## Background
A university teaching workshop needs a robot to greet visitors at fairs and open days. It is a white, egg-shaped reception robot with a round head, a dark face with two lit red eyes, two simple arms without hands and a low square base that hides its drive. An operator steers it by radio. The workshop has ordinary metal and wood machines and buys in special work. It will build 12 a year.

## Goals
- Stand 1.0 to 1.3 m tall, with a smooth body that shows no seams.
- Drive at 0.5 m/s or more on carpet, climb ramps of 1 in 12, and cross floor edges of 6 mm in both directions.
- Turn the head 40 degrees to either side of straight ahead, within one second.
- Hold the arms in any pose from hanging to 50 degrees forward. They need not move by themselves.
- Run four hours on a charge.
- Be switched on and charged without opening a cover.

## Constraints
- Base within 680 × 680 mm; mass up to 45 kg, so that two people can lift it.
- 12 V electrics, to suit the workshop's chargers.
- One press of a stop button takes the power from everything that moves. Loss of radio stops the wheels.
- Visitors are rough. Without damage it must take:
  - 100 N near the end of an arm, pulled outward or forced past its travel;
  - 100 N on the head from any side, also without tipping;
  - 200 N on the stop button;
  - 700 N from a foot on the base beside the body.
- A hand that holds or turns the head must not harm its drive.
- Indoor use, in halls that are dry in winter and damp in summer.
- Materials, bought parts and outside work: about €5,000 per robot, with tooling spread over two years.

## Design

## A push on the head against 45 kg
The head's centre is 0.95 m up, so 100 N there makes 95 N m. I estimate 39 kg (383 N), centred 10 mm behind the middle. With the front wheels 200 mm ahead, the robot tips forward at 383 × 0.21 / 0.95 = 85 N. Backward, with the castors swung inward, it tips at 383 × 0.185 / 0.95 = 75 N. With the head 50 mm higher it would be 80 and 71 N. It can't come down much further, as the arms' tips hang 50 mm above the base.

Reaching 100 N everywhere takes 52 kg, or a base 708 mm long, and either breaks the brief. Going to both limits at once, 45 kg and 680 mm, would do it: 441 × 0.234 / 0.95 = 109 N. That means 6 kg of ballast to lift at every fair, and no slack left in mass or width. The base is still 607 mm over its skirt, with the battery low, and the shortfall stands. But 39 kg must not topple onto a visitor: the robot has to go to both limits. A chassis 73 mm longer and wider has to be worked out for that, with a place for the ballast and new ways for the leads: moved outward with their drives, the motors' plugs would run into the mast rails. The model that follows has neither this base nor the brakes asked for below, and both hold up its release. Head, neck and mast are still sized for 100 N.

## Choices that shape the robot

| Question | Chosen | Rejected, and why |
|---|---|---|
| Wheels | Two driven in front, two castors on a rocking rear axle | One rear castor: tips at 383 × 0.114 / 0.95 = 46 N. Four rigid wheels: a twisted floor lifts one |
| Support of head and arms | Steel mast inside a loose skin | Load-bearing skin: 73 N m at its foot, with a service window and two arm holes cut in it |
| Arms | Friction joints set by hand | Motors: two more drives to buy and to stop, for movement nobody asked for |
| Body skin | Rotational moulding | Injection moulding: a two-sided tool for 24 bodies breaks the cost aim, and a split body shows seams |

## Keeping four wheels down
The rear beam rocks 2 degrees each way on a 10 mm pin, so one castor can stand 15 mm higher than the other. A free beam would leave sideways pushes to the drive wheels alone, and one would lift at about 52 N on the head. A sprung plunger therefore sits over each end, preloaded to 137 N at 246 mm: 34 N m. That raises the limit to about 87 N. It stays below the 47 N m that lifts a drive wheel, so the beam still yields to a twisted floor. But at the full 2 degrees the spring gives 167 × 0.246 = 41 N m, and with the castors swung inward a drive wheel lifts at 43 N m. That is too close on an estimated mass: the spring must be matched to weighed wheel loads before release.

## Driving on carpet and ramps
A 1 in 12 ramp asks 32 N, carpet about 19 N and a start at 0.5 m/s² 20 N. On 150 mm wheels that is 71 × 0.075 / 2 = 2.7 N m each. The 12 V planetary gearmotors give 4 N m rated at 76 rpm, which is 0.6 m/s.

Each axle runs in pillow blocks on both sides of its wheel, so the gearbox carries no weight. A jaw coupling passes the torque.

The chassis is 20 × 20 × 1.5 tube. A 700 N foot midway along a side rail, taken between wheel axle and rear pin, gives 74 N m and 125 MPa in S235. Ten posts carry the 12 mm plywood deck, three of them on each side rail.

## A skin that swells
The 40 × 40 × 1.5 mast sees 100 N × 0.80 m = 80 N m at its foot, or 29 MPa. The nylon body is 613 mm tall and may grow about 0.8 % in damp air, which is 4.9 mm. It is screwed down at its foot only. Its top slides on four pins, with 6 mm free under the top plate and 8 mm under the head. Shims under the mast take up moulding differences to within 0.5 mm.

## Arms that give way
Disc springs press two phenolic washers with 730 N. At 10.8 mm mean radius and friction of 0.22 they hold 3.5 N m. An arm of 1.1 kg with its centre 0.2 m out needs at most 2.2 N m.

An outward pull of 100 N, 430 mm down the arm, bends the 11.85 mm shaft with 43 N m: 263 MPa. Mild steel would yield, so the shaft is 42CrMo4. A dowel in an arc slot ends the travel at 20 degrees back and 60 forward.

## A head that visitors will grab
Bringing the 1.7 kg head to 60 degrees/s in 0.2 s takes about 0.19 N m. A 2.5 N m servo drives it through 1:1 gears, but a hand on the rim could put nearly 18 N m into those teeth. The gear on the spindle is therefore clamped between two washers with 100 N. At 15.7 mm mean radius and friction of 0.25 to 0.4, it slips at 0.8 to 1.3 N m.

A potentiometer is geared to the spindle itself, so it still reads the head's position after a slip. Two 6004 bearings, 50 mm apart, take the push.

## Materials and processes

| Pieces | Material | Process, and what it asks |
|---|---|---|
| Body, arms | PA6, 3 mm | Rotational moulding; rounded edges, room for growth |
| Base cover | ABS | Vacuum forming; 1 degree draft, 10 mm edge radii |
| Head, face mask, body hatch, gears, servo bracket | PA12 | Powder printing; no tools |
| Chassis, mast, rear beam | S235 tube and plate | Sawn or laser-cut, welded, powder-coated |
| Drive plates, motor brackets | S235 | Laser-cut, brackets bent; zinc-plated |
| Top plate, hatch frame | Aluminium 5052 | Laser-cut |
| Neck housing, spindle, shoulder bars | Aluminium 6061 | Turned |
| Wheel axles; pivot pin | C45; stainless 303 | Turned |
| Visor | Acrylic, 2 mm | Laser-cut, bent hot one way |

Gearmotors, wheels, bearings, castors, servo, battery and motor driver are bought.

## Power, stop and leads
An 18 Ah lead-acid battery at an assumed mean of 3 A, with two thirds of its charge used, lasts 4 h. The stop button, on a slanting seat on the body's back, is the only feed of both drive relays' coils and of the servo supply. The electronics stand on the mast's back, behind a hatch. Leads are tied to the mast, and the eyes' lead runs up the spindle's 14 mm bore.

## Building and servicing it
1. Weld and coat chassis, rear beam and mast.
2. Build each drive on its plate and hang it on four screws from below. It comes out the same way with the covers on.
3. Fit rear axle, mast, battery tray and electronics; test with the wheels raised.
4. Lower base cover and body together over the mast; fasten four screws from below.
5. Slide each arm into its mast socket and fix it with two screws through the back hatch.
6. Fit neck, head and the magnetic face.

The battery slides out through a rear hatch. A notch in that hatch leaves main switch and charge socket open.

## Check against the brief

| Target | Verdict |
|---|---|
| 1.0 to 1.3 m tall; base within 680 mm | Met: 1,129 mm; 607 mm |
| Seamless body | Met at the front and sides: one moulding, once its mould's parting line is dressed off. At the back the edge of the service hatch shows, and the stop button's hood stands out 38 mm. Is that acceptable, as the electronics are reached and the robot is stopped there? |
| 45 kg | 39 kg estimated; to be weighed |
| 0.5 m/s; 1 in 12 ramp | Met by calculation: 0.6 m/s; 2.7 of 4 N m |
| 6 mm edges | Forward: 114 N needed, 124 N grip at friction 0.6; to be tested. Castors first and square on: missed from standstill, 132 N against 108 N. Askew is no easier: one castor needs 66 N, and the plunger over it adds 34 / 0.44 × 0.65 = 50 N. It must be reversed over with a run-up: at 0.5 m/s it carries 39 × 0.5² / 2 = 4.9 J, and lifting even the whole robot 6 mm takes 383 × 0.006 = 2.3 J; to be tested. Is a run-up acceptable? If not, it needs larger castors or more weight on the drive wheels |
| Head 40 degrees in 1 s | Travel met: 45 degrees. Time about 0.9 s; to be tested |
| Hand on the head | Clutch slips by 1.3 N m; to be tested |
| Arm poses | Range met: 60 degrees forward; friction to be tested |
| Four hours | To be tested |
| Switching and charging with covers shut; 12 V | Met: switch and socket are reached through the hatch's notch, 84 mm wide; the battery is 12 V. The socket is fused at 3.15 A: do the workshop's chargers stay below that? |
| Stop button, radio loss | Provided on the level; to be tested. Missed on a ramp, where the robot creeps |
| 100 N on an arm | Shaft 263 MPa; to be tested |
| 100 N on the head | Mast tube 29 MPa; head, neck, mast foot and rails to be tested; standing missed, tips from 75 to 99 N |
| 200 N on the button | Strength to be tested. On an upright seat a steady push above 80 / 0.67 = 120 N would tip the robot, so the seat faces 45 degrees upward: 200 N then tips with 141 × (0.67 − 0.44) = 32 N m, against 80 N m. That is for a push square on it; a level one still tips the robot, with 200 × 0.70 = 140 N m. That is missed above 80 / 0.70 = 114 N. The enlarged base stands 441 × 0.234 = 103 N m, so there it is still missed above 103 / 0.70 = 147 N; flat pushes are to be tested on it too. To take 200 N level, the button must come down below 103 / 200 = 0.515 m, where room for it has yet to be found |
| 700 N foot beside the body | Rail 125 MPa; the whole base to be tested |
| Damp halls | 6 mm of room for 4.9 mm of growth and 0.5 mm left by the shims, a thin margin; to be tested. Each 10 degrees of warming takes about 613 × 0.00007 × 10 = 0.4 mm more, and 15 degrees use up the 0.6 mm that is left, so the gap under the top plate has to be enlarged |
| €5,000 | Not costed; hand-set arms, simple moulds and bought drives serve it. Parts, outside work and tooling, the last spread over 24 robots, must be priced before release |

Open points and limits:
- There is no parking brake, so it parks on level floors only. After a stop on a ramp the shorted motors let it creep, so the gearmotors need spring-applied brakes, fed through the drive relays but released only to drive, for which room must be found. The motors' backs stand 16 mm apart; the enlarged base would leave about 44 mm behind each. The brakes' current and their output on the controller have to be worked out too.
- A foot on a rear corner lifts the far drive wheel from about 230 N when the castors are swung inward. This stays open: the enlarged base has to be worked out for it too.
- There are no wheel encoders or obstacle sensors; the operator corrects the course.
- A 13 mm door sill must not be taken castors first.
- A 700 N foot on the very rear edge, with the castors swung inward, leaves no margin against tipping. The enlarged base takes it while the castors, so swung, stand within 0.12 m of its edge: 700 × 0.12 = 84 N m, against 441 × 0.22 = 97 N m.

design.py (build123d, millimetres) builds the pieces and their assembly, and ends with product, the parts list, where each made piece names the folder of its shop programs. Its other words: bodies: what moves as one, the first standing still; joins: how the copies of a body hold; joints: a tree, each at 0 in the pose drawn; stops: copies that meet at the end of a range; couples: gears, screws, belts and cables; followers: pushed along until they touch; rolls: how it runs on the floor; springs: their two ends; cables: drawn only; order: each copy with the way it comes from, and how far; show: about six seconds of the product at work; along: threaded on before the wire is fixed; yearly: how many are made in a year; spec: the ratings, loads, sizes and flows of such a product; drives: what moves each axis. Part 1 of 4:

FILE: design.py
"""Radio-driven reception robot: a front-driven cart under a box cover, a mast that steadies the body
two flipper arms on friction shoulders, and a head that turns. It faces -y; its left is +x."""

import functools
import math

from build123d import *


BASE_W, BASE_TOP, BASE_R = 600, 215, 10
SKIRT_Z = 22  # gap under the cover
BASE_DRAFT = 1
COVER_WALL = 3.2
BODY_R, BODY_ARC, BODY_TOP = 218, 2700, 830  # the side is one arc, widest at the shoulders
BODY_RIM_R, BODY_FOOT_R = 8, 6
BODY_CROWN, BODY_CROWN_R = 2, 136  # the top falls a little toward its rim, so that it doesn't warp
SHELL_WALL = 3
SHOULDER_Z = 750
HEAD_R, HEAD_Z, HEAD_FLOOR, HEAD_EDGE_R = 178, 951, -113, 20
CHIN_Z, BROW_Y, CHEEK_CUT = -12, 0, 24  # the three planes that open the face, from the head's centre
VISOR_LEAN, VISOR_OUT, VISOR_T = 43, 120, 2
VISOR_MID_R, VISOR_MID_ANGLE, VISOR_SIDE_R, VISOR_FLAT = 250, 20, 141, 3
VISOR_GAP = 0.8
EYE_X, EYE_UP, EYE_W, EYE_H, EYE_CORNER, EYE_R = 58, -6, 48, 72, (15, 20), 8
EYE_OUT = 102  # the eyes' plane, from the head's centre
ARM_TOP, ARM_TIP, ARM_TOP_DOME, ARM_TIP_DOME = -60, 485, 92, 90  # along the arm, from the shoulder
ARM_HALF_W, ARM_CROWN = (92, 62), (37, 26)  # at the shoulder and at the tip
ARM_BACK, ARM_FULLNESS = 10, 12  # the side toward the body is flat, with a round edge
ARM_STRAIGHT, ARM_BOW = 35, 20  # the tip curves in with the body
NECK_POSE, ARM_POSE = 4, -2

# ---- Chassis. It stands on the two drive wheels in front and on the castors of the rear axle
RAIL, RAIL_WALL, RAIL_R = 20, 1.5, 2.5
FRAME_Z = 124
FRAME_TOP = FRAME_Z + RAIL
RAIL_Z = FRAME_Z + RAIL / 2
CRUSH_D, CRUSH_WALL, CRUSH_PLAY, WELD_CHAMFER = {6: 10, 8: 12}, 1.5, 0.2, 1  # sleeves in the rails, by their bolt; welded and dressed flush
SIDE_X, END_Y, CROSS_Y, AXLE_Y = 275, 275, 175, -200
DRIVE_RAIL_Y = 2 * AXLE_Y + END_Y
SHEET, BEND_R, PLATE = 3, 3, 5  # steel of the brackets, and of the plates over wheels and castors
POST_X, SIDE_POST_PITCH, POST_D, POST_WALL, POST_CAP_D = 130, 200, 16, 2, 32
DECK_W, DECK_T, DECK_R = 578, 12, 20
DECK_Z = BASE_TOP - COVER_WALL - DECK_T
# The deck is screwed to four lugs, drilled in one jig after welding. The tee nuts' barrels stand out under it as pilots, and drop into the lugs' countersunk holes
DECK_LUG_REACH, DECK_LUG_HOLE, DECK_LUG_SUNK_D = 23, 10, 14
TEE_HOLE, TEE_BARREL, TEE_SEAT_D, TEE_SQUEEZE = 8, 13.7, 21, 0.5  # the screw's washer meets the barrel's end before the plywood is crushed
TEE_SEAT_DEEP = DECK_T + PLATE - TEE_BARREL - TEE_SQUEEZE
CLEAR = {3: 3.4, 4: 4.5, 5: 5.5, 6: 6.6, 8: 9}  # ISO 273 clearance holes
SUNK_D = {4: 9, 5: 11.2, 6: 13.5}  # countersinks for ISO 10642
SLEEVE_EDGE, PIN_PRESS = 0.4, 0.03
PITCH = {3: 0.5, 4: 0.7, 5: 0.8, 6: 1, 8: 1.25, 10: 1.5}

# ---- Wheel drive. Each side is lined up on its plate at the bench, and hangs on four screws from below
WHEEL_D, WHEEL_W, WHEEL_X, WHEEL_RIM_D = 150, 35, 240, 116
AXLE_Z = WHEEL_D / 2
AXLE_D, AXLE_FROM, AXLE_TO = 12, 181, 282  # ground bar, h7
KEY_W, KEY_L, KEY_SHAFT_DEEP, KEY_HUB_DEEP = 4, 20, 2.5, 1.8  # DIN 6885
HUB_KEY_L, HUB_KEY_IN = 16, 9.5  # keys of the coupling: length, and middle from the shaft's end
BEARING_X = 2 * WHEEL_X - SIDE_X
BLOCK_H, BLOCK_L, BLOCK_W, BLOCK_FOOT, BLOCK_BOLT_Y = 19, 71, 16, 6, 28  # KP001 pillow block
BLOCK_RING_D, BLOCK_RING_BACK, BLOCK_RING_FRONT, BLOCK_SET_X = 19, 4, 12, 9
PACKER_L = 76
WHEEL_SPACER_D = 18
WHEEL_SPACER_L = SIDE_X - WHEEL_X - WHEEL_W / 2 - BLOCK_RING_FRONT
COUPLING_D, COUPLING_HUB, COUPLING_JAWS = 30, 11, 13
MOTOR_X, GEARBOX_D, GEARBOX_L, MOTOR_D, MOTOR_L = 143, 56, 55, 52, 80
MOTOR_BOSS_D, MOTOR_BOSS_L, MOTOR_PCD, MOTOR_SHAFT_L, MOTOR_LEAD = 32, 4, 44, 25, 121
MOTOR_PLUG = (16, 8, 24)  # XT60 pair
BRACKET_W, BRACKET_DROP, BRACKET_FOOT, BRACKET_BOLT_X = 78, 32, 40, 160
DRIVE_PLATE_TO, DRIVE_PLATE_R, WHEEL_WAY, DRIVE_SCREW_X, DRIVE_SCREW_Y = 288, 5, (42, 130), 180, 60
DRIVE_PLATE_Z = FRAME_Z - PLATE
GUARD_R, GUARD_WALL, GUARD_FROM, GUARD_TO, GUARD_EAR, GUARD_SCREW = 19, 2.4, 9, 51, (3, 72, 24), (30, 34)

# ---- Rear axle. Its beam rocks on a middle pin, so that all four wheels stay down on ramps and sills
CASTOR_X, CASTOR_D, CASTOR_W, CASTOR_H, CASTOR_TRAIL = 220, 75, 25, 100, 30
CASTOR_PLATE, CASTOR_HOLES, CASTOR_T = (77, 67), (61.5, 51.5), 2.5
CASTOR_HUB, CASTOR_AXLE, CASTOR_RACE_D, CASTOR_RACE_H = 32, 8, 50, 9
CASTOR_SPACER_D, CASTOR_SPACER_WALL = 16, 3.5
BEAM, BEAM_WALL, BEAM_R, BEAM_L, CASTOR_SEAT = 30, 2, 4, 402, (80, 70)
BEAM_Y, CASTOR_SEAT_Z = (CROSS_Y + END_Y) / 2, RAIL_Z - BEAM / 2 - PLATE
BEAM_SWING = 2  # degrees each way to a rubber buffer: one castor stands 15 higher than the other
BRIDGE_X, BUFFER_X, BUFFER_D, BUFFER_H, BUFFER_STUD = (205, 263), 218, 25, 17, 18
# Over each end a plunger hangs on a screw, which holds its spring preloaded to 137 N and is set on a level floor until the plunger touches the castor's seat.
# Only the end that rises meets a spring, so the beam is held level with 33 N m, and gives way to an uneven floor before a drive wheel lifts (47 N m)
TOWER_X, TOWER_D, TOWER_WALL, TOWER_L = 246, 28, 2, 26
SPRING_D, SPRING_WIRE, SPRING_COILS, SPRING_FREE = 20, 2.2, 12, 91  # 3.5 N/mm
PLUNGER_FLOOR, PLUNGER_TRAVEL, PLUNGER_BOSS_D, PLUNGER_NUT_Z, PLUNGER_ROOF = 4, 12, 15, 22, 5
PLUNGER_Z, TOWER_Z = CASTOR_SEAT_Z + PLATE, FRAME_TOP + PLATE
TOWER_TOP, TOWER_BORE = TOWER_Z + TOWER_L, TOWER_D - 2 * TOWER_WALL
SPRING_Z = PLUNGER_Z + PLUNGER_FLOOR
SPRING_L = TOWER_TOP - SPRING_Z
PIVOT_D, PIVOT_PLAY, PIVOT_FLOAT, PIVOT_SLEEVE_D, PIVOT_SLEEVE_L, PIVOT_BOSS_D = 10, 0.05, 2, 14, 26, 18
PIVOT_BUSH_D, PIVOT_BUSH_L, PIVOT_BUSH_FLANGE = 12, 15, (18, 1)
PIVOT_BOSS_L = END_Y - CROSS_Y - PIVOT_SLEEVE_L - 2 * PIVOT_BUSH_FLANGE[1] - PIVOT_FLOAT
PIVOT_HEAD_D, PIVOT_HEAD_L, PIVOT_END, CLIP_PLAY = 14, 3, 5, 1.5
CLIP_D, CLIP_OD, CLIP_T, CLIP_GROOVE = 8, 16, 1, 1.1  # DIN 6799 clip

# ---- Battery and electronics
BATTERY_W, BATTERY_L, BATTERY_H, BATTERY_Y, BATTERY_Z = 181, 167, 76, 60, 33  # 12 V 18 Ah block, on its side
BATTERY_POLE_X, BATTERY_POLE_Z = 72, 58
THIN, THIN_R = 1.5, 1.5
TRAY_W, TRAY_FLANGE_X, TRAY_BOLT_X, TRAY_STOP, TRAY_NOTCH = 189, 118, 107, (160, 18), (44, 14)
TRAY_FROM, TRAY_TO = BATTERY_Y + 2 * THIN_R, END_Y + RAIL / 2
STRAP_W, STRAP_T, STRAP_SLOT, PULL_Z, PULL_BIGHT = 25, 1.5, (29, 4), 20, (80, 28)
PANEL_W, PANEL_Y, PANEL_H, PANEL_Z, PANEL_SCREW_X = 170, 256, 44, 170, 70
XT_X, MAIN_SWITCH_X, CHARGE_X, CHARGE_FUSE_X = -60, -18, 18, 60
M12_HOLE, CHARGE_HOLE = 12.4, 16.4  # M12 toggle and fuse holder; GX16 socket
XT_BODY, XT_SCREWS = (17, 9.5), 25  # XT60 panel socket
# The electronics stand on a panel on the mast's back, so that fuses, plugs and boards are reached through the body's hatch
ELECTRONICS, ELECTRONICS_T, ELECTRONICS_Z, ELECTRONICS_SCREWS, AERIAL_WAY = (150, 250), 3, 565, [(0, -115), (0, 42)], (28, 44)
CLINCH_HOLE, CLINCH_NUT, STANDOFF_L = {3: 4.2, 6: 8.7}, (6.3, 1.5, 0.9), 10
TIE_BASE, TIE_LOOP, TIE_UP, HEAD_TIE_Y, CAP_TIE_Y, MAST_TIE_Z = 19, (16, 7), 9, 75, 28, (240, 340)  # cable tie on an adhesive base
PLASTIC_PILOT = 2.3
PCB_T, CONTROLLER_R, EYE_BOARD_R = 1.6, 2, 6
CONTROLLER, CONTROLLER_AT, CONTROLLER_HOLES = (100, 70), (-20, 86), (92, 62)
# JST series: pitch, width, height with the plug in, and the header's height and its length beyond the outer poles
PLUG_SERIES = {"XH": (2.5, 5.75, 9.8, 7, 2.5), "XA": (2.5, 6.4, 9.7, 7.5, 2.5), "PH": (2, 4.5, 8, 6, 1.95), "VH": (3.96, 8.5, 16.5, 10.9, 1.95)}
PLUG_PITCH, PLUG_W, PLUG_H = PLUG_SERIES["XH"][:3]
PLUG_WALL, SUPPLY_PIN_HOLE = 0.8, 1.7  # wall of a header; holes for the VH header's pins
PLUG_KINDS = {"Supply plug": ("VH", 2), "Locking plug": ("XA", 2), "Small two-pole plug": ("PH", 2), "Small three-pole plug": ("PH", 3), "Two-pole plug": ("XH", 2),
              "Three-pole plug": ("XH", 3), "Four-pole plug": ("XH", 4), "Five-pole plug": ("XH", 5), "Six-pole plug": ("XH", 6)}  # series and poles
# Kind and place. Each lead fits its own header only; eyes and underlight share a kind, and have the same pin-out
CONTROLLER_PLUGS = {"supply": ("Supply plug", 41, -6), "stop": ("Locking plug", 2, 26), "eyes": ("Small two-pole plug", 16, 26), "charge": ("Two-pole plug", 26, -27),
                    "light": ("Small two-pole plug", 37, -27), "servo": ("Three-pole plug", 31, 26), "relay": ("Five-pole plug", -4.5, -27),
                    "main": ("Four-pole plug", 13.25, -27), "neck": ("Small three-pole plug", -24, 26), "driver": ("Six-pole plug", -24, -27)}
DRIVER, DRIVER_AT, DRIVER_HOLES = (84, 62), (-42, -60), (62, 54)
FUSE_BLOCK, FUSE_BLOCK_AT, FUSE_BLOCK_HOLES = (50, 70), (45, -85), [(-20, -30), (20, 30)]
RELAY_AT, MAIN_RELAY_AT, RELAY_W, RELAY_H, RELAY_TAB = (-30, 18), (45, 18), 28, 32, (0, -21)
RESISTOR, RESISTOR_AT, RESISTOR_HOLES, RESISTOR_TAGS = (27, 14, 14), (45, -24), [(-9.15, -9.9), (9.15, 9.9)], 49  # 25 W, aluminium-housed
SENSE_FUSE, SENSE_FUSE_POLE, SENSE_FUSE_TAB = (44, 14, 12), 17, (28, 0)  # holder for one blade fuse, with a terminal at each end
SENSE_FUSES = [(-51, -7, 0), (52, 68, 90)]  # place and turn, beside the drive relay and the main relay
LIGHT_BAR, LIGHT_LEAD_X = (400, 12, 6), -29
BASE_WINDOW_W, BASE_WINDOW_Z, BASE_WINDOW_R, HATCH_PLAY = 220, (28, 194), 10, 0.8
HATCH_FRAME_W, HATCH_FRAME_Z, HATCH_WAY_W, HATCH_WAY_Z = 260, (23, 198), 200, (31.5, 186)
LATCH_X, LATCH_Z, LATCH_HOLE = 82, 156, 19.2
BASE_HATCH_T, HATCH_NOTCH = 3, (84, 44)  # the notch leaves main switch and charge socket open, and is the hatch's grip

# ---- Mast and body fittings
MAST, MAST_WALL, MAST_R, MAST_TOP = 40, 1.5, 3, 695
MAST_FOOT, MAST_FOOT_T, MAST_BOLT_XY = 120, 5, 45
SHIMS, SHIM_T, SHIM_W = 3, 1, 24  # none to six under each side of the foot set the mast to the height of the moulded body
MAST_FOOT_Z = FRAME_TOP + SHIMS * SHIM_T
MAST_Z = MAST_FOOT_Z + MAST_FOOT_T
MAST_VENT = 20
CAP_W, CHEEK_W, CHEEK_T, CHEEK_X, CHEEK_REACH, CHEEK_SCREW = 112, 70, 5, 45, 78, (67, 22)
SOCKET_D, SOCKET_WALL, SOCKET_L, SOCKET_FLAT, SOCKET_FLAT_L, BAR_SCREW_X = 38, 3, 47, 18, 38, (61, 79)
RIVET_NUT = {4: (6, 9, 1, 8.7, 4.5), 6: (9, 13, 1.5, 11.5, 6.5)}  # hole, head, its height, length as set, thread
SHELL_NUT = {4: (6, 11, 1, 11, 5), 6: (9, 16, 1.5, 17, 8)}  # slotted, for moulded walls of uneven thickness
BODY_Z = BASE_TOP + SHELL_NUT[6][2]
FOOT_OPENING, FOOT_PCD = 220, 260
# The body is screwed down at its foot only. Nylon grows up to 4.9 in height with moisture, and the shims leave 0.5: its top slides on four pins,
# with 6 of room under the top plate and round the shoulders, and 8 under the head
TOP_PLATE_D, TOP_PLATE_T, TOP_PLATE_Z, TOP_OPENING, TOP_PCD = 216, 4, 822, 176, 196
GUIDE_L, GUIDE_NOTCH_W, GUIDE_NOTCH_R, BODY_FLOAT = 16, 9.2, 104, 6
WELL_R = 109
WELL_Z = TOP_PLATE_Z - BODY_FLOAT
FELT_W, FELT_T = 12, 10  # it stands on the top plate's rim, so that its gap of 2 to the head doesn't change with the body
WINDOW_W, WINDOW_Z, WINDOW_R = 170, (446, 774), 15
HATCH_LAP, HATCH_T, HATCH_SCREW_X, HATCH_SCREW_Z = 24, 2.5, 98, (466, 610, 754)
STOP_Z, STOP_HOLE, STOP_PAD_D, STOP_PAD_Y, STOP_PANEL = 670, 22.3, 56, 238, 4  # IEC 60947 22 mm button
STOP_LEAN, STOP_HOOD_L = 45, 64  # its seat looks upward, so that a push square on it presses the robot down and doesn't tip it; a hard level one still does

# ---- Shoulders
SHOULDER_RANGE = (-20, 60)
ARM_PLATE, ARM_PLATE_MID, ARM_PLATE_T, ARM_PLATE_R, ARM_PLATE_HOLES = (180, 90), 60, 5, 15, (150, 66)  # it spreads a pull on the tip over the shell
ARM_RECESS_PLAY, ARM_RECESS_R = 2, 3
STUB_X, STUB_FLANGE_D, STUB_FLANGE_T, STUB_PCD = 215, 60, 6, 46
STUB_D, STUB_L, STUB_THREAD, STUB_THREAD_L, STUB_RUN_OUT, STUB_FLATS, STUB_FLATS_L = 12, 30, 10, 19, 2.5, 10.2, 5
ARM_X = STUB_X + STUB_FLANGE_T
FRICTION_D, FRICTION_T, KEYED_T = 26, 1.5, 4
DISC_OD, DISC_ID, DISC_T, DISC_H = 20, 10.2, 0.8, 0.95  # DIN 2093 B 20, pressed to 730 N: the two washers hold 3.5 N m
PLUG_D, PLUG_COLLAR, PLUG_L, PLUG_SPIGOT_D, PLUG_SCREW = 60, 8, 24, 27.9, 16
PLUG_X = STUB_X - FRICTION_T
BUSH_D, BUSH_L, BUSH_PRESS, STUB_PLAY = 16, 23, 0.1, 0.15  # its press leaves 0.05 to run; it takes a sideways pull on the arm
ARM_PIN_D, ARM_PIN_L, ARM_PIN_R, ARM_PIN_GLUE, ARM_SLOT_DEEP, SLOT_PLAY = 8, 12, 22, 0.05, 5.5, 1
BAR_D, BAR_BORE, BAR_BORE_L, BAR_NOSE_D, BAR_FROM, BAR_THREAD_L = 34, 28, 100, 31.7, 50, 13
BAR_L, BAR_SHOULDER = (PLUG_X - PLUG_COLLAR - x for x in (BAR_FROM, CHEEK_X + SOCKET_L))
SHOULDER_HOLE, LEAD_IN = PLUG_D + 2 * BODY_FLOAT, 0.8

# ---- Neck and head
NECK_RANGE, NECK_STOP, NECK_PIN_D, NECK_PIN_R = 45, 50, 6, 41
NECK_BEARING_D, NECK_BEARING_W, NECK_BEARING_PITCH, NECK_RING_D = 42, 12, 50, 27  # 6004
UPPER_BEARING_TOP = 820
LOWER_BEARING_Z = UPPER_BEARING_TOP - NECK_BEARING_PITCH - NECK_BEARING_W
HOUSING_D, HOUSING_SPIGOT_D, HOUSING_FLANGE_D, HOUSING_FLANGE_T, HOUSING_PCD, HOUSING_LIP, HOUSING_LIP_D = 52, 48, 74, 8, 62, 3, 36
CIRCLIP_T, CIRCLIP_GROOVE_D, CIRCLIP_GROOVE_W = 1.75, 44.5, 1.85  # DIN 472
NECK_SPACER_L = NECK_BEARING_PITCH - NECK_BEARING_W
OUTER_SPACER, INNER_SPACER, OUTER_FLOAT = (41.8, 37), (25, 20.2), 0.2  # the upper bearing floats; the lower carries the head
SPINDLE_D, SPINDLE_BORE, SPINDLE_SHOULDER_D, SPINDLE_END, SPINDLE_THREAD_L = 20, 14, 26, 716, 11
SPINDLE_PITCH, SPINDLE_FLAT, SPINDLE_FLAT_L = 1, 9, 38
SPINDLE_FLANGE_D, SPINDLE_FLANGE_T, SPINDLE_PILOT_D, SPINDLE_PILOT_L, HEAD_PCD = 96, 6, 24, 4, 70
HEAD_SEAT_Z = HEAD_Z + HEAD_FLOOR
GEAR_MODULE, GEAR_TEETH, GEAR_W, GEAR_BACKLASH = 1.5, 36, 8, 0.25
# A potentiometer is geared 1:1 to the spindle, on the head's side of the clutch: it reads where the head is, however far the clutch has slipped
SENSOR_GEAR_W, SENSOR_HUB_L, SENSOR_COLLAR_L, SENSOR_HUB_D, POT_HUB_D = 5, 7, 4, 38, 22
SET_SCREW_L, SET_NUT, SET_NUT_IN = 8, (5.5, 2.4), 4  # M3; its nut lies in a slot of the hub, so far from the shaft's flat
SENSOR_GEAR_Z = LOWER_BEARING_Z - SENSOR_COLLAR_L - SENSOR_HUB_L - SENSOR_GEAR_W
POT_D, POT_DEEP, POT_BUSH, POT_SHAFT, POT_FLAT, POT_NUT = 16.5, 8.5, (7, 7, 0.75), (6, 20), (1.5, 10), (10, 2.5)  # 16 mm potentiometer with a D shaft
POT_TAB_X, POT_TAB_HOLE, POT_LUG_PITCH, POT_LUG_REACH, POT_LUG_Z = 7.8, 3, 5, 17.5, -3.5
POT_Y, POT_Z = GEAR_MODULE * GEAR_TEETH, SENSOR_GEAR_Z + POT_SHAFT[1] + 1
POT_BRACKET_L, POT_BRACKET_W, POT_BRACKET_WALL, POT_BRACKET_SCREWS = 34, 16, 3, 20
# Slip clutch: a wave spring presses the neck gear between two keyed washers with 100 N. With friction of 0.25 to 0.4 it slips at 0.8 to 1.3 N m:
# over the drive's rated 0.6 and the 0.25 that the head needs, and under the servo's peak of 1.8
CLUTCH_D, CLUTCH_T, WAVE_SPRING = 40, 2, (28, 22, 5)
GEAR_Z = SENSOR_GEAR_Z - CLUTCH_T - GEAR_W
WAVE_SPRING_Z = GEAR_Z - CLUTCH_T - WAVE_SPRING[2]
SERVO_Y = -GEAR_MODULE * GEAR_TEETH
SERVO_L, SERVO_W, SERVO_UP, SERVO_DOWN, SERVO_AXIS = 40.4, 20, 10, 26.7, 10.1  # standard servo case
SERVO_EARS, SERVO_EAR_T, SERVO_HOLES = 54.5, 2.5, (49.5, 10)
SERVO_MID = SERVO_AXIS - SERVO_L / 2
SERVO_SPLINE_D, SERVO_SPLINE_TOP, HORN_D, HORN_TOP, HORN_T, HORN_PCD = 5.9, 15.4, 20, 17, 3, 14
SERVO_Z = GEAR_Z + GEAR_W + HORN_TOP
SERVO_BRACKET_L, SERVO_BRACKET_W, SERVO_BRACKET_WALL, SERVO_BRACKET_T, SERVO_BRACKET_SCREWS = 62, 28, 3, 8, 36
SERVO_WINDOW, SERVO_SET = (12, 18), 1  # way for the lead; play of the bracket's screws, to set the mesh
HEAD_WALL, HEAD_RIM, HEAD_BOSS_D, HEAD_BOSS_T, HEAD_RIB = 3, 15, 100, 5, (3, 12)
HEAD_TILT = 22.5  # the shell lies askew in its own frame, to fit the printer's room
MASK_T, MASK_FIELD, MASK_RAMP, EYE_WELL, EYE_LEDGE = 2, (-56, 44), 15, 16, 1.5
EYE_BOARD, EYE_BOARD_HOLES, EYE_PLUGS = (54, 96), 86, [(0, -10), (0, 10)]
MAGNET_D, MAGNET_T, MAGNET_BOSS_D, MAGNET_LUG_T = 8, 3, 13, 6
LUG_W, LUG_SOCKET_D, LUG_SOCKET_H = 18, 14, 2.5  # a socket on each lug locates the face
PRINT_PLAY = 0.3  # on a side, where a printed piece takes another
# Magnets in the face's frame: across, up the slope, out. The face comes off with a suction cup
MAGNETS = [(-55, 86, 98), (55, 86, 98), (-55, -86, 98), (55, -86, 98), (-145, 0, 21), (145, 0, 21)]

UP, DOWN, LEFT, RIGHT, BACK, FRONT = (0, 0, 1), (0, 0, -1), (1, 0, 0), (-1, 0, 0), (0, 1, 0), (0, -1, 0)
ON = (Align.CENTER, Align.CENTER, Align.MIN)
UNDER = (Align.CENTER, Align.CENTER, Align.MAX)
FACE = Plane.XY.rotated((90 - VISOR_LEAN, 0, 0))  # x across, y up the visor's slope, z out of the face
REAR_WALL = Plane((0, BASE_W / 2 - COVER_WALL, BASE_TOP), RIGHT, BACK) * Rot(-BASE_DRAFT, 0, 0)  # inside of the cover
WINDOW_CUT = REAR_WALL * Rot(2 * BASE_DRAFT, 0, 0)  # parallel to the front wall, on which the cover lies to be routed
WINDOW_RISE = 10


def sin(degrees):
    return math.sin(math.radians(degrees))


def cos(degrees):
    return math.cos(math.radians(degrees))


def polar(radius, degrees):
    return radius * cos(degrees), radius * sin(degrees)


def circle_of(pcd, count, start=0):
    return [polar(pcd / 2, start + 360 * k / count) for k in range(count)]


def corners(width, length):
    return [(x * width / 2, y * length / 2) for y in (-1, 1) for x in (-1, 1)]


def at(x, y, z, way=UP):
    """A place whose z axis points the given way: a screw's head looks that way."""
    return Location(Plane((x, y, z), z_dir=way))


# ======== Skin ========
def base_form(inset=0.0):
    """The base cover as a solid block, or the room inside it; it runs on below the skirt."""
    with BuildPart() as form:
        for z in (BASE_TOP - inset, 0):
            with BuildSketch(Plane.XY.offset(z)):
                width = BASE_W - 2 * inset + 2 * (BASE_TOP - z) * math.tan(math.radians(BASE_DRAFT))
                Rectangle(width, width)
        loft(ruled=True)
        fillet([e for e in form.edges() if e.center().Z > 1], BASE_R - inset)
    return form.part


def make_base_cover():
    with BuildPart() as cover:
        add(base_form())
        add(base_form(COVER_WALL), mode=Mode.SUBTRACT)
        split(bisect_by=Plane.XY.offset(SKIRT_Z))
        with Locations((0, 0, BASE_TOP)):  # way for the mast, and the body's screws
            Hole(FOOT_OPENING / 2, 2 * COVER_WALL)
            with Locations(*circle_of(FOOT_PCD, 6)):
                Hole(CLEAR[6] / 2, 2 * COVER_WALL)
        with BuildSketch(Plane(WINDOW_CUT)):  # battery window
            add(wall_outline(BASE_WINDOW_W, BASE_WINDOW_Z, BASE_WINDOW_R))
        extrude(amount=WINDOW_RISE, mode=Mode.SUBTRACT)
    return cover.part


def wall_outline(width, heights, radius):
    """A rounded rectangle on the cover's rear wall, between two heights above the floor."""
    with BuildSketch() as outline:
        with Locations((0, sum(heights) / 2 - BASE_TOP)):
            RectangleRounded(width, heights[1] - heights[0], radius)
    return outline.sketch


def body_radius(z, inset=0.0):
    return BODY_R - BODY_ARC + math.sqrt((BODY_ARC - inset) ** 2 - (z - SHOULDER_Z) ** 2)


def on_body(degrees, z, out=0.0):
    """A place on the body's side, square to it; degrees count from the back."""
    slope = math.degrees(math.asin((z - SHOULDER_Z) / BODY_ARC))
    return Rot(0, 0, degrees) * Pos(0, body_radius(z), z) * Rot(slope - 90, 0, 0) * Pos(0, 0, out)


@functools.cache
def body_form(inset=0.0):
    """The body as a solid, with the well for the top plate under the head; inset gives its inside."""
    foot, top, well = BODY_Z + inset, BODY_TOP - inset, WELL_Z - inset
    well_r = WELL_R + inset * math.tan(math.radians(22.5))
    with BuildPart() as form:
        with BuildSketch(Plane.XZ) as profile:
            with BuildLine():
                side = ThreePointArc(*[(body_radius(z, inset), z) for z in (foot, SHOULDER_Z, top - BODY_CROWN)])
                crown = TangentArc((BODY_CROWN_R, top), side @ 1, tangent=(1, 0))
                Polyline(crown @ 0, (well_r + top - well, top), (well_r, well), (0, well), (0, foot), side @ 0)
            make_face()
            for point, radius in ((side @ 0, BODY_FOOT_R - inset), (side @ 1, BODY_RIM_R - inset),
                                  ((well_r + top - well, top), BODY_FOOT_R - inset), ((well_r, well), 3 + inset)):
                fillet(profile.vertices().sort_by_distance(point)[0], radius)
        revolve(axis=Axis.Z)
    return form.part


HATCH_SCREWS = [(side * math.degrees(math.asin(HATCH_SCREW_X / body_radius(z))), z) for z in HATCH_SCREW_Z for side in (-1, 1)]


def window_outline(lap=0.0):
    with BuildSketch() as outline:
        with Locations((0, sum(WINDOW_Z) / 2)):
            RectangleRounded(WINDOW_W + 2 * lap, WINDOW_Z[1] - WINDOW_Z[0] + 2 * lap, WINDOW_R + lap / 2)
    return outline.sketch


def guide_notches():
    """They run outward from the top opening, so that the body can grow across too."""
    with BuildSketch() as notches:
        with PolarLocations(TOP_OPENING / 2, 4, 45):
            SlotOverall(2 * GUIDE_NOTCH_R - TOP_OPENING, GUIDE_NOTCH_W)
    return notches.sketch


def make_body_shell():
    with BuildPart() as shell:
        add(body_form())
        add(body_form(SHELL_WALL), mode=Mode.SUBTRACT)
        with Locations((0, 0, BODY_Z)):  # opening and rivet nuts in the foot
            Hole(FOOT_OPENING / 2, 2 * SHELL_WALL)
            with Locations(*circle_of(FOOT_PCD, 6)):
                Hole(SHELL_NUT[6][0] / 2, 2 * SHELL_WALL)
        with BuildSketch(Plane.XY.offset(WELL_Z)):  # opening in the top
            Circle(TOP_OPENING / 2)
            add(guide_notches())
        extrude(amount=-2 * SHELL_WALL, mode=Mode.SUBTRACT)
        with Locations(on_body(90, SHOULDER_Z), on_body(-90, SHOULDER_Z)):
            Hole(SHOULDER_HOLE / 2, 4 * SHELL_WALL)
        with BuildSketch(Plane.XZ):  # service window in the back
            add(window_outline())
        extrude(amount=-2 * BODY_R, mode=Mode.SUBTRACT)
        with Locations(*[on_body(*place) for place in HATCH_SCREWS]):
            Hole(SHELL_NUT[4][0] / 2, 2 * SHELL_WALL)
    return shell.part


def make_body_hatch():
    gap = SHELL_NUT[4][2]
    with BuildPart() as hood:  # its slanting end is the seat of the stop button; it ends within the hatch's wall
        with Locations(STOP_BUTTON):
            Cylinder(STOP_PAD_D / 2, STOP_HOOD_L, align=UNDER)
        add(body_form(-gap - HATCH_T / 2), mode=Mode.SUBTRACT)
    with BuildPart() as hatch:
        with BuildSketch(Plane.XZ):
            with BuildLine():
                heights = (WINDOW_Z[0] - 2 * HATCH_LAP, SHOULDER_Z, BODY_TOP)
                inner, outer = (ThreePointArc(*[(body_radius(z, -out), z) for z in heights]) for out in (gap, gap + HATCH_T))
                Line(inner @ 0, outer @ 0)
                Line(inner @ 1, outer @ 1)
            make_face()
        revolve(axis=Axis.Z, revolution_arc=180)
        with BuildSketch(Plane.XZ):
            add(window_outline(HATCH_LAP))
        extrude(amount=-2 * BODY_R, mode=Mode.INTERSECT)
        add(hood.part)
        with Locations(STOP_BUTTON):
            Hole(STOP_HOLE / 2, 3 * STOP_PANEL)
        with Locations(STOP_BUTTON * Pos(0, 0, -STOP_PANEL)):  # room for the button's nut and contacts
            Cylinder(STOP_PAD_D / 2 - HATCH_T, STOP_HOOD_L, align=UNDER, mode=Mode.SUBTRACT)
        with Locations(*[on_body(*place, gap + HATCH_T) for place in HATCH_SCREWS]):
            Hole(CLEAR[4] / 2, 2 * HATCH_T)
    return hatch.part


def arm_point(along, round_it):
    """A point of the arm's skin: along runs 0 to 180 from top to tip, round_it 0 to 180 over the outer side and 0 to -180 over the inner."""
    x = ARM_TOP + (ARM_TIP - ARM_TOP) * (1 - cos(along)) / 2
    taper = (max(0, x - ARM_STRAIGHT) / (ARM_TIP - ARM_STRAIGHT)) ** 2
    half, crown = (wide + (slim - wide) * taper for wide, slim in (ARM_HALF_W, ARM_CROWN))
    dome = math.sqrt(1 - max(0, 1 - (x - ARM_TOP) / ARM_TOP_DOME, 1 - (ARM_TIP - x) / ARM_TIP_DOME) ** 2)
    rise = dome * sin(round_it)
    z = crown * rise if rise > 0 else -ARM_BACK * math.sqrt(1 - (1 - rise ** 2) ** (ARM_FULLNESS / 2))
    return Vector(x, half * dome * cos(round_it), ARM_BACK + z - ARM_BOW * taper)


def arm_section(along, inset, flat):
    """One ring of the arm, moved in square to the skin by inset; a flat one closes an end."""
    points = []
    for round_it in range(0, 360, 9):
        across = arm_point(along, round_it + 0.1) - arm_point(along, round_it - 0.1)
        down = arm_point(along + 0.1, round_it) - arm_point(along - 0.1, round_it)
        points.append(arm_point(along, round_it) - across.cross(down).normalized() * inset)
    if flat:
        points = [Vector(points[0].X, p.Y, p.Z) for p in points]
    return Wire([Edge.make_spline(points, periodic=True, parameters=list(range(len(points) + 1)))])


ARM_SCREWS = [(ARM_PLATE_MID + x, y) for x, y in corners(*ARM_PLATE_HOLES)]
ARM_RECESS = ARM_PLATE_T + SHELL_NUT[4][2]


def arm_recess(inset):  # for the arm plate, with sides at 45 degrees
    grow = ARM_RECESS_PLAY + inset * math.tan(math.radians(22.5))
    with BuildPart() as recess:
        for down in (0, 2 * ARM_RECESS):
            with BuildSketch(Plane.XY.offset(ARM_RECESS + inset - down)):
                with Locations((ARM_PLATE_MID, 0)):
                    RectangleRounded(*[size + 2 * (grow + down) for size in ARM_PLATE], ARM_PLATE_R + grow + down)
        loft(ruled=True)
        fillet(recess.edges().group_by(Axis.Z)[-1], ARM_RECESS_R + inset)
    return recess.part


@functools.cache
def arm_form(inset=0.0):
    """The arm as a solid: x runs from the shoulder to the tip, z out from the body; inset gives its inside."""
    rings = range(2, 179, 4)
    with BuildPart() as form:
        add(Solid.make_loft([arm_section(along, inset, along in (rings[0], rings[-1])) for along in rings]))
        add(arm_recess(inset), mode=Mode.SUBTRACT)
    return form.part


def make_arm():
    with BuildPart() as arm:
        add(arm_form())
        add(arm_form(SHELL_WALL), mode=Mode.SUBTRACT)
        with Locations(*[(x, y, ARM_RECESS) for x, y in ARM_SCREWS]):
            Cylinder(SHELL_NUT[4][0] / 2, 4 * SHELL_WALL, mode=Mode.SUBTRACT)
    return arm.part


def face_opening(grow=0.0):
    """The clipped quarter that is cut from the head for the face, as a prism across it."""
    with BuildPart() as wedge:
        with Locations((0, BROW_Y + grow, CHIN_Z - grow)):
            Box(3 * HEAD_R, 2 * HEAD_R, 2 * HEAD_R, align=(Align.CENTER, Align.MAX, Align.MIN))
        split(bisect_by=FACE.offset(CHEEK_CUT - grow))
    return wedge.part


def magnet_lug(x, y):
    """Outline of a lug from a magnet out to the head's wall."""
    with BuildSketch() as lug:
        reach = (x, math.copysign(HEAD_R, y)) if y else (math.copysign(HEAD_R, x), 0)
        SlotCenterPoint(((x + reach[0]) / 2, (y + reach[1]) / 2), (x, y), LUG_W)
    return lug.sketch


def head_ball(inset=0.0):
    floor, radius = HEAD_FLOOR + inset, HEAD_R - inset
    with BuildPart() as ball:
        with BuildSketch(Plane.YZ) as profile:
            with BuildLine():
                side = ThreePointArc((math.sqrt(radius ** 2 - floor ** 2), floor), (radius, 0), (0, radius))
                Polyline(side @ 1, (0, floor), side @ 0)
            make_face()
            fillet(profile.vertices().sort_by_distance(side @ 0)[0], HEAD_EDGE_R - inset)
        revolve(axis=Axis.Z)
    return ball.part


def make_head_shell():
    with BuildPart() as room:  # the inside, less the rim round the face
        add(head_ball(HEAD_WALL))
        add(face_opening(HEAD_WALL) - Solid.make_sphere(HEAD_R - HEAD_RIM), mode=Mode.SUBTRACT)
    with BuildPart() as fittings:  # floor boss, ribs, and magnet lugs with their sockets
        with Locations((0, 0, HEAD_FLOOR)):
            Cylinder(HEAD_BOSS_D / 2, HEAD_BOSS_T, align=ON)
            with PolarLocations(HEAD_BOSS_D / 2 - 2, 6):
                Box(HEAD_R, *HEAD_RIB, align=(Align.MIN, Align.CENTER, Align.MIN))
        for x, y, out in MAGNETS:
            with BuildSketch(FACE.offset(out)):
                add(magnet_lug(x, y))
            extrude(amount=-MAGNET_LUG_T)
            with Locations(FACE * Pos(x, y, out)):
                add(turned([(LUG_SOCKET_D, 0), (LUG_W, 0), (LUG_W, LUG_SOCKET_H), (LUG_SOCKET_D + 2 * LEAD_IN, LUG_SOCKET_H), (LUG_SOCKET_D, LUG_SOCKET_H - LEAD_IN)]))
        add(head_ball(HEAD_WALL / 2), mode=Mode.INTERSECT)
    with BuildPart() as upright:
        add(head_ball())
        add(room.part, mode=Mode.SUBTRACT)
        add(face_opening(), mode=Mode.SUBTRACT)
        add(fittings.part)
        with Locations(*[FACE * Pos(*place) for place in MAGNETS]):
            Hole(MAGNET_D / 2 + PRINT_PLAY, MAGNET_T)
        with Locations((0, 0, HEAD_FLOOR)):
            Hole(SPINDLE_PILOT_D / 2 + PRINT_PLAY, 2 * HEAD_BOSS_T)
            with Locations(*circle_of(HEAD_PCD, 4, 45)):
                Hole(CLEAR[5] / 2, 2 * HEAD_BOSS_T)
    with BuildPart() as shell:
        add(upright.part, rotation=(HEAD_TILT, 0, 0))
    return shell.part


def visor_curve(inset=0.0):
    """The visor's section in the face's frame, as (across, out): a wide arc, a short flat and a tighter arc on each side."""
    mid_r, side_r = VISOR_MID_R - inset, VISOR_SIDE_R - inset
    with BuildLine() as curve:
        mid = CenterArc((0, VISOR_OUT - VISOR_MID_R), mid_r, 90 - VISOR_MID_ANGLE, 2 * VISOR_MID_ANGLE)
        flat = PolarLine(mid @ 0, VISOR_FLAT, -VISOR_MID_ANGLE)
        side = JernArc(flat @ 1, flat % 1, side_r, VISOR_MID_ANGLE - 80)
        mirror([flat, side], Plane.YZ)
    return curve.wire()


def visor_prism(inset):
    """All that lies behind the visor's surface, or behind one parallel to it."""
    with BuildPart() as prism:
        with BuildSketch(FACE * Plane.XZ.location):
            with BuildLine():
                curve = visor_curve(inset)
                add(curve)
                Line(curve @ 0, curve @ 1)
            make_face()
        extrude(amount=HEAD_R, both=True)
    return prism.part


def visor_inner_face():
    """The visor's back, trimmed clear of the head's rim."""
    sheet = Shell.extrude((FACE * Plane.XZ.location * Pos(0, 0, -HEAD_R)) * visor_curve(VISOR_T), FACE.y_dir * -2 * HEAD_R)
    return Shell(sheet.intersect(face_opening(-VISOR_GAP).solid()).faces())


def make_visor():
    with BuildPart() as visor:
        back = visor_inner_face()
        middle = back.faces().sort_by(SortBy.AREA)[-1]
        add(Solid.thicken(back, math.copysign(VISOR_T, middle.normal_at().dot(FACE.z_dir))))
    return visor.part


def eye_outline(grow=0.0):
    """An upright octagon with round corners."""
    w, h = EYE_W / 2, EYE_H / 2
    quarter = [(w, h - EYE_CORNER[1]), (w - EYE_CORNER[0], h)]
    half = quarter + [(-x, y) for x, y in reversed(quarter)]
    with BuildSketch() as eye:
        Polygon(*half, *[(-x, -y) for x, y in half], align=None)
        fillet(eye.vertices(), EYE_R)
        if grow:
            offset(amount=grow)
    return eye.sketch


EYES = [(-EYE_X, EYE_UP), (EYE_X, EYE_UP)]


def eye_field(inset=0.0):
    """The shallow trough across the mask in which the eyes lie on one plane."""
    (low, high), floor = MASK_FIELD, EYE_OUT - inset
    run, rise = polar(HEAD_R / 2, MASK_RAMP)
    with BuildPart() as trough:
        with BuildSketch(FACE * Plane.YZ.location):
            Polygon((low - run, floor + rise), (low, floor), (high, floor), (high + run, floor + rise), align=None)
        extrude(amount=HEAD_R, both=True)
    return trough.part


def make_face_mask():
    """The black liner behind the visor: it carries the eyes in two light wells, and the magnets."""
    floor = EYE_OUT - MASK_T
    with BuildPart() as room:
        add(visor_prism(VISOR_T + MASK_T))
        add(eye_field(MASK_T), mode=Mode.SUBTRACT)
        for x, y, out in MAGNETS:
            with Locations(FACE * Pos(x, y, out)):
                Cylinder(MAGNET_BOSS_D / 2, HEAD_R, align=ON, mode=Mode.SUBTRACT)
    with BuildPart() as mask:
        add(visor_prism(VISOR_T))
        add(room.part, mode=Mode.SUBTRACT)
        add(face_opening(-VISOR_GAP), mode=Mode.INTERSECT)
        add(eye_field(), mode=Mode.SUBTRACT)
        for x, y, out in MAGNETS:
            with Locations(FACE * Pos(x, y, out)):
                Cylinder(MAGNET_BOSS_D / 2, 2 * MAGNET_T, align=ON)
                Cylinder(MAGNET_D / 2 + PRINT_PLAY, MAGNET_T, align=ON, mode=Mode.SUBTRACT)
        with BuildSketch(FACE.offset(floor)):  # light wells and board bosses
            with Locations(*EYES):
                add(eye_outline(MASK_T))
                SlotCenterToCenter(EYE_BOARD_HOLES, 9, rotation=90)
                add(eye_outline(-EYE_LEDGE), mode=Mode.SUBTRACT)
        extrude(amount=-EYE_WELL)
        with BuildSketch(FACE.offset(floor)):
            with Locations(*EYES):
                add(eye_outline(PRINT_PLAY))
        extrude(amount=2 * MASK_T, mode=Mode.SUBTRACT)
        with Locations(*[FACE * Pos(x, y + side * EYE_BOARD_HOLES / 2, floor - EYE_WELL) for x, y in EYES for side in (-1, 1)]):
            Hole(PLASTIC_PILOT / 2, 10)
    return mask.part


def make_eye_diffuser():
    with BuildPart() as diffuser:
        with BuildSketch():
            add(eye_outline())
        extrude(amount=MASK_T)
    return diffuser.part


# ======== Shapes that several pieces share ========
def tube(outer, inner, length, edge=0.0):
    with BuildPart() as sleeve:
        Cylinder(outer / 2, length, align=ON)
        Cylinder(inner / 2, length, align=ON, mode=Mode.SUBTRACT)
        if edge:
            chamfer(sleeve.edges().filter_by(GeomType.CIRCLE), edge)
    return sleeve.part


def turned(profile):
    """A solid of revolution about z through (diameter, z) points."""
    with BuildPart() as solid:
        with BuildSketch(Plane.XZ):
            Polygon(*[(d / 2, z) for d, z in profile], align=None)
        revolve(axis=Axis.Z)
    return solid.part


def bent(section, thickness, radius, start, end):
    """Sheet bent along a middle line of (x, z) corners, from y = start to end."""
    with BuildPart() as sheet:
        with BuildSketch(Plane.XZ.offset(-start)):
            with BuildLine():
                FilletPolyline(*section, radius=radius + thickness / 2)
            trace(line_width=thickness)
        extrude(amount=end - start, dir=BACK)
    return sheet.part


def plate(width, length, thickness, corner, holes):
    """A flat plate with round corners and holes (diameter, places)."""
    with BuildPart() as flat:
        with BuildSketch():
            RectangleRounded(width, length, corner)
            for d, places in holes:
                with Locations(*places):
                    Circle(d / 2, mode=Mode.SUBTRACT)
        extrude(amount=thickness)
    return flat.part


def shifted(places, by):
    return [(x + by[0], y + by[1]) for x, y in places]


def square_tube(size, wall, corner):
    with BuildSketch() as section:
        RectangleRounded(size, size, corner)
        RectangleRounded(size - 2 * wall, size - 2 * wall, corner - wall, mode=Mode.SUBTRACT)
    return section.sketch


# ======== Chassis ========
def pairs(thread, *distances):
    return [(side * x, thread) for x in distances for side in (-1, 1)]


ACROSS_L, MAST_RAIL_Y = 2 * SIDE_X - RAIL, (CROSS_Y + DRIVE_RAIL_Y) / 2
# Length, and holes as (place from the middle, thread)
RAILS = {
    "side": (2 * END_Y + RAIL, [(AXLE_Y + y, thread) for y, thread in pairs(6, DRIVE_SCREW_Y)]),
    "drive": (ACROSS_L, pairs(6, DRIVE_SCREW_X)),
    "cross": (ACROSS_L, pairs(6, TRAY_BOLT_X)),
    "end": (ACROSS_L, pairs(6, TRAY_BOLT_X)),
    "mast": (CROSS_Y - DRIVE_RAIL_Y - RAIL, [(y - MAST_RAIL_Y, thread) for y, thread in pairs(8, MAST_BOLT_XY)]),
}
RAIL_HOLE = {thread: d + CRUSH_PLAY for thread, d in CRUSH_D.items()}
PIVOT_SLEEVE_HOLE, PIVOT_BOSS_HOLE = PIVOT_SLEEVE_D + CRUSH_PLAY, PIVOT_BOSS_D + CRUSH_PLAY
PANEL_NUTS = [(side * PANEL_SCREW_X, 0, RAIL / 2) for side in (-1, 1)]
POSTS = corners(2 * POST_X, 2 * END_Y)  # these four carry the deck's lugs
DECK_SCREWS = corners(2 * POST_X, 2 * (END_Y - DECK_LUG_REACH))  # inside the end rails, where a driver reaches them from below
SIDE_POSTS = [(side * SIDE_X, k * SIDE_POST_PITCH) for side in (1, -1) for k in (-1, 0, 1)]  # the deck rests on these, which carry a foot's weight
POST_TOP = DECK_Z - PLATE
POST_L = POST_TOP - FRAME_TOP


def rail(kind):
    length, holes = RAILS[kind]
    with BuildPart() as bar:
        with BuildSketch(Plane.YZ):
            add(square_tube(RAIL, RAIL_WALL, RAIL_R))
        extrude(amount=length / 2, both=True)
        for x, thread in holes:
            with Locations((x, 0)):
                Hole(RAIL_HOLE[thread] / 2)
            with Locations(*[at(x, 0, up * RAIL / 2, (0, 0, up)) for up in (-1, 1)]):
                CounterSinkHole(RAIL_HOLE[thread] / 2, RAIL_HOLE[thread] / 2 + WELD_CHAMFER, RAIL_WALL, 90)
    return bar.part


def make_side_rail():
    return rail("side")


def make_drive_rail():
    return rail("drive")


def make_cross_rail():
    with BuildPart() as bar:
        add(rail("cross"))
        with Locations(at(0, 0, 0, BACK)):
            Hole(PIVOT_SLEEVE_HOLE / 2)
    return bar.part


def make_end_rail():
    with BuildPart() as bar:
        add(rail("end"))
        with Locations(at(0, 0, 0, BACK)):
            Hole(PIVOT_SLEEVE_HOLE / 2)
        with Locations(*PANEL_NUTS):  # it carries the switch panel on two rivet nuts
            Hole(RIVET_NUT[4][0] / 2, 2 * RAIL_WALL)
    return bar.part


def make_mast_rail():
    return rail("mast")


def make_tapped_sleeve():
    return tube(CRUSH_D[6], 6, RAIL)  # tapped M6


def make_mast_sleeve():
    return tube(CRUSH_D[8], CRUSH_D[8] - 2 * CRUSH_WALL, RAIL)


def make_cover_post():
    return tube(POST_D, POST_D - 2 * POST_WALL, POST_L)


def make_post_cap():
    return tube(POST_CAP_D, CLEAR[6], PLATE)


def make_deck_lug():
    """It caps a post, with a vent over it, and reaches toward +y."""
    with BuildPart() as lug:
        with BuildSketch():
            SlotCenterPoint((0, DECK_LUG_REACH / 2), (0, 0), POST_CAP_D)
            Circle(CLEAR[6] / 2, mode=Mode.SUBTRACT)
        extrude(amount=PLATE)
        with Locations((0, DECK_LUG_REACH, PLATE)):
            CounterSinkHole(DECK_LUG_HOLE / 2, DECK_LUG_SUNK_D / 2, PLATE, 90)
    return lug.part


def make_bridge_plate():
    """It carries a buffer and a spring tower; x counts from the robot's middle."""
    with BuildPart() as bridge:
        with BuildSketch():
            with Locations((sum(BRIDGE_X) / 2, 0)):
                RectangleRounded(BRIDGE_X[1] - BRIDGE_X[0], END_Y - CROSS_Y + RAIL / 2, 3)
        extrude(amount=PLATE)
        for x, d in ((BUFFER_X, CLEAR[6]), (TOWER_X, TOWER_BORE + 2 * PRINT_PLAY)):
            with Locations((x, 0)):
                Hole(d / 2)
    return bridge.part


def make_spring_tower():
    return tube(TOWER_D, TOWER_BORE, TOWER_L)

def make_axle_spring():
    return tube(SPRING_D, SPRING_D - 2 * SPRING_WIRE, SPRING_L)


def make_spring_plunger():
    """A cup that slides in the tower. The boss inside the spring holds the nut of the setting screw."""
    with BuildPart() as plunger:
        Cylinder(TOWER_BORE / 2 - PRINT_PLAY, TOWER_TOP - PLUNGER_TRAVEL - PLUNGER_Z, align=ON)
        chamfer(plunger.edges().sort_by(Axis.Z)[0], PLUNGER_FLOOR / 2)
        chamfer(plunger.edges().sort_by(Axis.Z)[-1], SLEEVE_EDGE)
        with Locations((0, 0, PLUNGER_FLOOR)):
            Cylinder(SPRING_D / 2 + PRINT_PLAY, SPRING_L, align=ON, mode=Mode.SUBTRACT)
        Cylinder(PLUNGER_BOSS_D / 2, PLUNGER_NUT_Z + PLUNGER_ROOF, align=ON)
        add(hexagon(LOCK_NUTS[6][0] + PRINT_PLAY, PLUNGER_NUT_Z), mode=Mode.SUBTRACT)
        Hole(CLEAR[6] / 2)
    return plunger.part


def make_axle_beam():
    with BuildPart() as beam:
        with BuildSketch(Plane.YZ):
            add(square_tube(BEAM, BEAM_WALL, BEAM_R))
        extrude(amount=BEAM_L / 2, both=True)
        with Locations(at(0, 0, 0, BACK)):
            Hole(PIVOT_BOSS_HOLE / 2)
    return beam.part


def make_pivot_boss():
    return tube(PIVOT_BOSS_D, PIVOT_BUSH_D, PIVOT_BOSS_L)


def make_pivot_sleeve():
    return tube(PIVOT_SLEEVE_D, PIVOT_D, PIVOT_SLEEVE_L)


def make_castor_seat():
    return plate(*CASTOR_SEAT, PLATE, 5, [(CLEAR[8], corners(*CASTOR_HOLES))])


def make_castor_spacer():
    return tube(CASTOR_SPACER_D, CASTOR_SPACER_D - 2 * CASTOR_SPACER_WALL, CASTOR_SEAT_Z - CASTOR_H)


PIVOT_GRIP = END_Y - CROSS_Y + PIVOT_SLEEVE_L
PIVOT_GROOVE = PIVOT_GRIP + CLIP_PLAY
PIVOT_PROFILE = [(0, -PIVOT_HEAD_L), (PIVOT_HEAD_D - 1, -PIVOT_HEAD_L), (PIVOT_HEAD_D, 0.5 - PIVOT_HEAD_L), (PIVOT_HEAD_D, 0), (PIVOT_D - PIVOT_PLAY, 0),
                 (PIVOT_D - PIVOT_PLAY, PIVOT_GRIP + PIVOT_END - LEAD_IN), (PIVOT_D - PIVOT_PLAY - 2 * LEAD_IN, PIVOT_GRIP + PIVOT_END), (0, PIVOT_GRIP + PIVOT_END)]


def make_pivot_pin():
    with BuildPart() as pin:
        add(turned(PIVOT_PROFILE))
        with Locations((0, 0, PIVOT_GROOVE)):
            add(tube(PIVOT_HEAD_D, CLIP_D, CLIP_GROOVE), mode=Mode.SUBTRACT)
    return pin.part


def make_deck():
    with BuildPart() as deck:
        add(plate(DECK_W, DECK_W, DECK_T, DECK_R, [(FOOT_OPENING, [(0, 0)]), (CLEAR[6], circle_of(FOOT_PCD, 6))]))
        with Locations(*[(x, y, DECK_T) for x, y in DECK_SCREWS]):
            CounterBoreHole(TEE_HOLE / 2, TEE_SEAT_D / 2, TEE_SEAT_DEEP)
    return deck.part


LATCHES = [(-LATCH_X, LATCH_Z - BASE_TOP), (LATCH_X, LATCH_Z - BASE_TOP)]


def make_hatch_frame():
    with BuildPart() as frame:
        with BuildSketch():
            add(wall_outline(HATCH_FRAME_W, HATCH_FRAME_Z, BASE_WINDOW_R))
            add(wall_outline(HATCH_WAY_W, HATCH_WAY_Z, BASE_WINDOW_R / 2), mode=Mode.SUBTRACT)
        extrude(amount=BASE_HATCH_T)
    return frame.part


def make_base_hatch():
    with BuildPart() as hatch:
        with BuildSketch() as outline:
            add(wall_outline(BASE_WINDOW_W, BASE_WINDOW_Z, BASE_WINDOW_R))
            offset(amount=-HATCH_PLAY)
            with Locations(*LATCHES):
                Circle(LATCH_HOLE / 2, mode=Mode.SUBTRACT)
            with Locations((0, BASE_WINDOW_Z[1] - BASE_TOP)):
                RectangleRounded(HATCH_NOTCH[0], 2 * HATCH_NOTCH[1], BASE_WINDOW_R, mode=Mode.SUBTRACT)
            fillet(outline.vertices().group_by(Axis.Y)[-1].sort_by(Axis.X)[1:3], BASE_WINDOW_R / 2)
        extrude(amount=BASE_HATCH_T)
    return hatch.part


# ======== Wheel drive ========
BRACKET_H = DRIVE_PLATE_Z - AXLE_Z
PACKER_H, BRACKET_UNDER = BRACKET_H - BLOCK_H, BRACKET_H - SHEET
MOTOR_BRACKET_SECTION = [(-BRACKET_DROP, SHEET / 2), (BRACKET_H - SHEET / 2, SHEET / 2), (BRACKET_H - SHEET / 2, BRACKET_FOOT)]
BLOCK_BOLTS = [(x, side * BLOCK_BOLT_Y) for x in (BEARING_X, SIDE_X) for side in (-1, 1)]
BRACKET_BOLTS = [(BRACKET_BOLT_X, side * BLOCK_BOLT_Y) for side in (-1, 1)]
DRIVE_SCREWS = [(x, side * y) for x, y in ((DRIVE_SCREW_X, END_Y + AXLE_Y), (SIDE_X, DRIVE_SCREW_Y)) for side in (-1, 1)]
GUARD_SCREWS = [(BRACKET_UNDER, side * GUARD_SCREW[0], GUARD_SCREW[1]) for side in (-1, 1)]
AXLE_L = AXLE_TO - AXLE_FROM
AXLE_KEYS = [(HUB_KEY_IN, HUB_KEY_L), (WHEEL_X - AXLE_FROM, KEY_L)]  # middle and length
AXLE_PROFILE = [(0, 0), (AXLE_D - 1, 0), (AXLE_D, 0.5), (AXLE_D, AXLE_L - 0.5), (AXLE_D - 1, AXLE_L), (0, AXLE_L)]
WHEEL_SPACER_BORE = AXLE_D + 0.2


def make_drive_plate():
    """It lies under the rails; x counts from the robot's middle, y from the axle."""
    with BuildPart() as base:
        with BuildSketch():
            with Locations(((MOTOR_X + DRIVE_PLATE_TO) / 2, 0)):
                RectangleRounded(DRIVE_PLATE_TO - MOTOR_X, DRIVE_RAIL_Y + END_Y + RAIL, DRIVE_PLATE_R)
            with Locations((WHEEL_X, 0)):
                RectangleRounded(*WHEEL_WAY, DRIVE_PLATE_R, mode=Mode.SUBTRACT)
        extrude(amount=PLATE)
        with Locations(*DRIVE_SCREWS, *BRACKET_BOLTS, *[(MOTOR_X + z, y) for _, y, z in GUARD_SCREWS]):
            Hole(CLEAR[6] / 2)
        with Locations(*[(x, y, PLATE) for x, y in BLOCK_BOLTS]):
            CounterSinkHole(CLEAR[6] / 2, SUNK_D[6] / 2, PLATE, 90)
    return base.part


def make_bearing_packer():
    with BuildPart() as packer:
        Box(PACKER_L, RAIL, PACKER_H)
        with Locations((-BLOCK_BOLT_Y, 0), (BLOCK_BOLT_Y, 0)):
            Hole(CLEAR[6] / 2)
    return packer.part


def make_motor_bracket():
    with BuildPart() as bracket:
        add(bent(MOTOR_BRACKET_SECTION, SHEET, BEND_R, -BRACKET_W / 2, BRACKET_W / 2))
        Hole(MOTOR_BOSS_D / 2)  # H7 pilot for the gearbox's boss, bored from the foot after bending
        with Locations(*circle_of(MOTOR_PCD, 4, 45)):
            Hole(CLEAR[5] / 2)
        with Locations(*[at(0, side * BLOCK_BOLT_Y, BRACKET_BOLT_X - MOTOR_X, LEFT) for side in (-1, 1)]):
            Hole(CLEAR[6] / 2)
        with Locations(*[at(*place, LEFT) for place in GUARD_SCREWS]):
            Hole(3 / 2)  # tapped M3
    return bracket.part


def make_coupling_guard():
    """A trough round the coupling; the bracket's foot covers it."""
    with BuildPart() as guard:
        with Locations((BRACKET_UNDER, 0, GUARD_TO)):
            Box(*GUARD_EAR, align=(Align.MAX, Align.CENTER, Align.MAX))
        for radius, mode in ((GUARD_R + GUARD_WALL, Mode.ADD), (GUARD_R, Mode.SUBTRACT)):
            with BuildSketch(Plane.XY.offset(GUARD_FROM)):
                Circle(radius)
                Rectangle(BRACKET_UNDER, 2 * radius, align=(Align.MIN, Align.CENTER))
            extrude(amount=GUARD_TO - GUARD_FROM, mode=mode)
        with Locations(*[at(*place, LEFT) for place in GUARD_SCREWS]):
            Hole(CLEAR[3] / 2)
    return guard.part


def keyway(middle, length):
    """The room for a key in a shaft along z, on its +x side."""
    with BuildPart() as room:
        with BuildSketch(Plane.YZ.offset(AXLE_D / 2 - KEY_SHAFT_DEEP)):
            with Locations((0, middle)):
                SlotOverall(length, KEY_W, rotation=90)
        extrude(amount=KEY_W)
    return room.part


def make_axle():
    with BuildPart() as axle:
        add(turned(AXLE_PROFILE))
        for middle, length in AXLE_KEYS:
            add(keyway(middle, length), mode=Mode.SUBTRACT)
    return axle.part


def make_wheel_spacer():
    return tube(WHEEL_SPACER_D, WHEEL_SPACER_BORE, WHEEL_SPACER_L, SLEEVE_EDGE)


# ======== Battery tray, switch panel and electronics ========
TRAY_H = FRAME_Z - BATTERY_Z
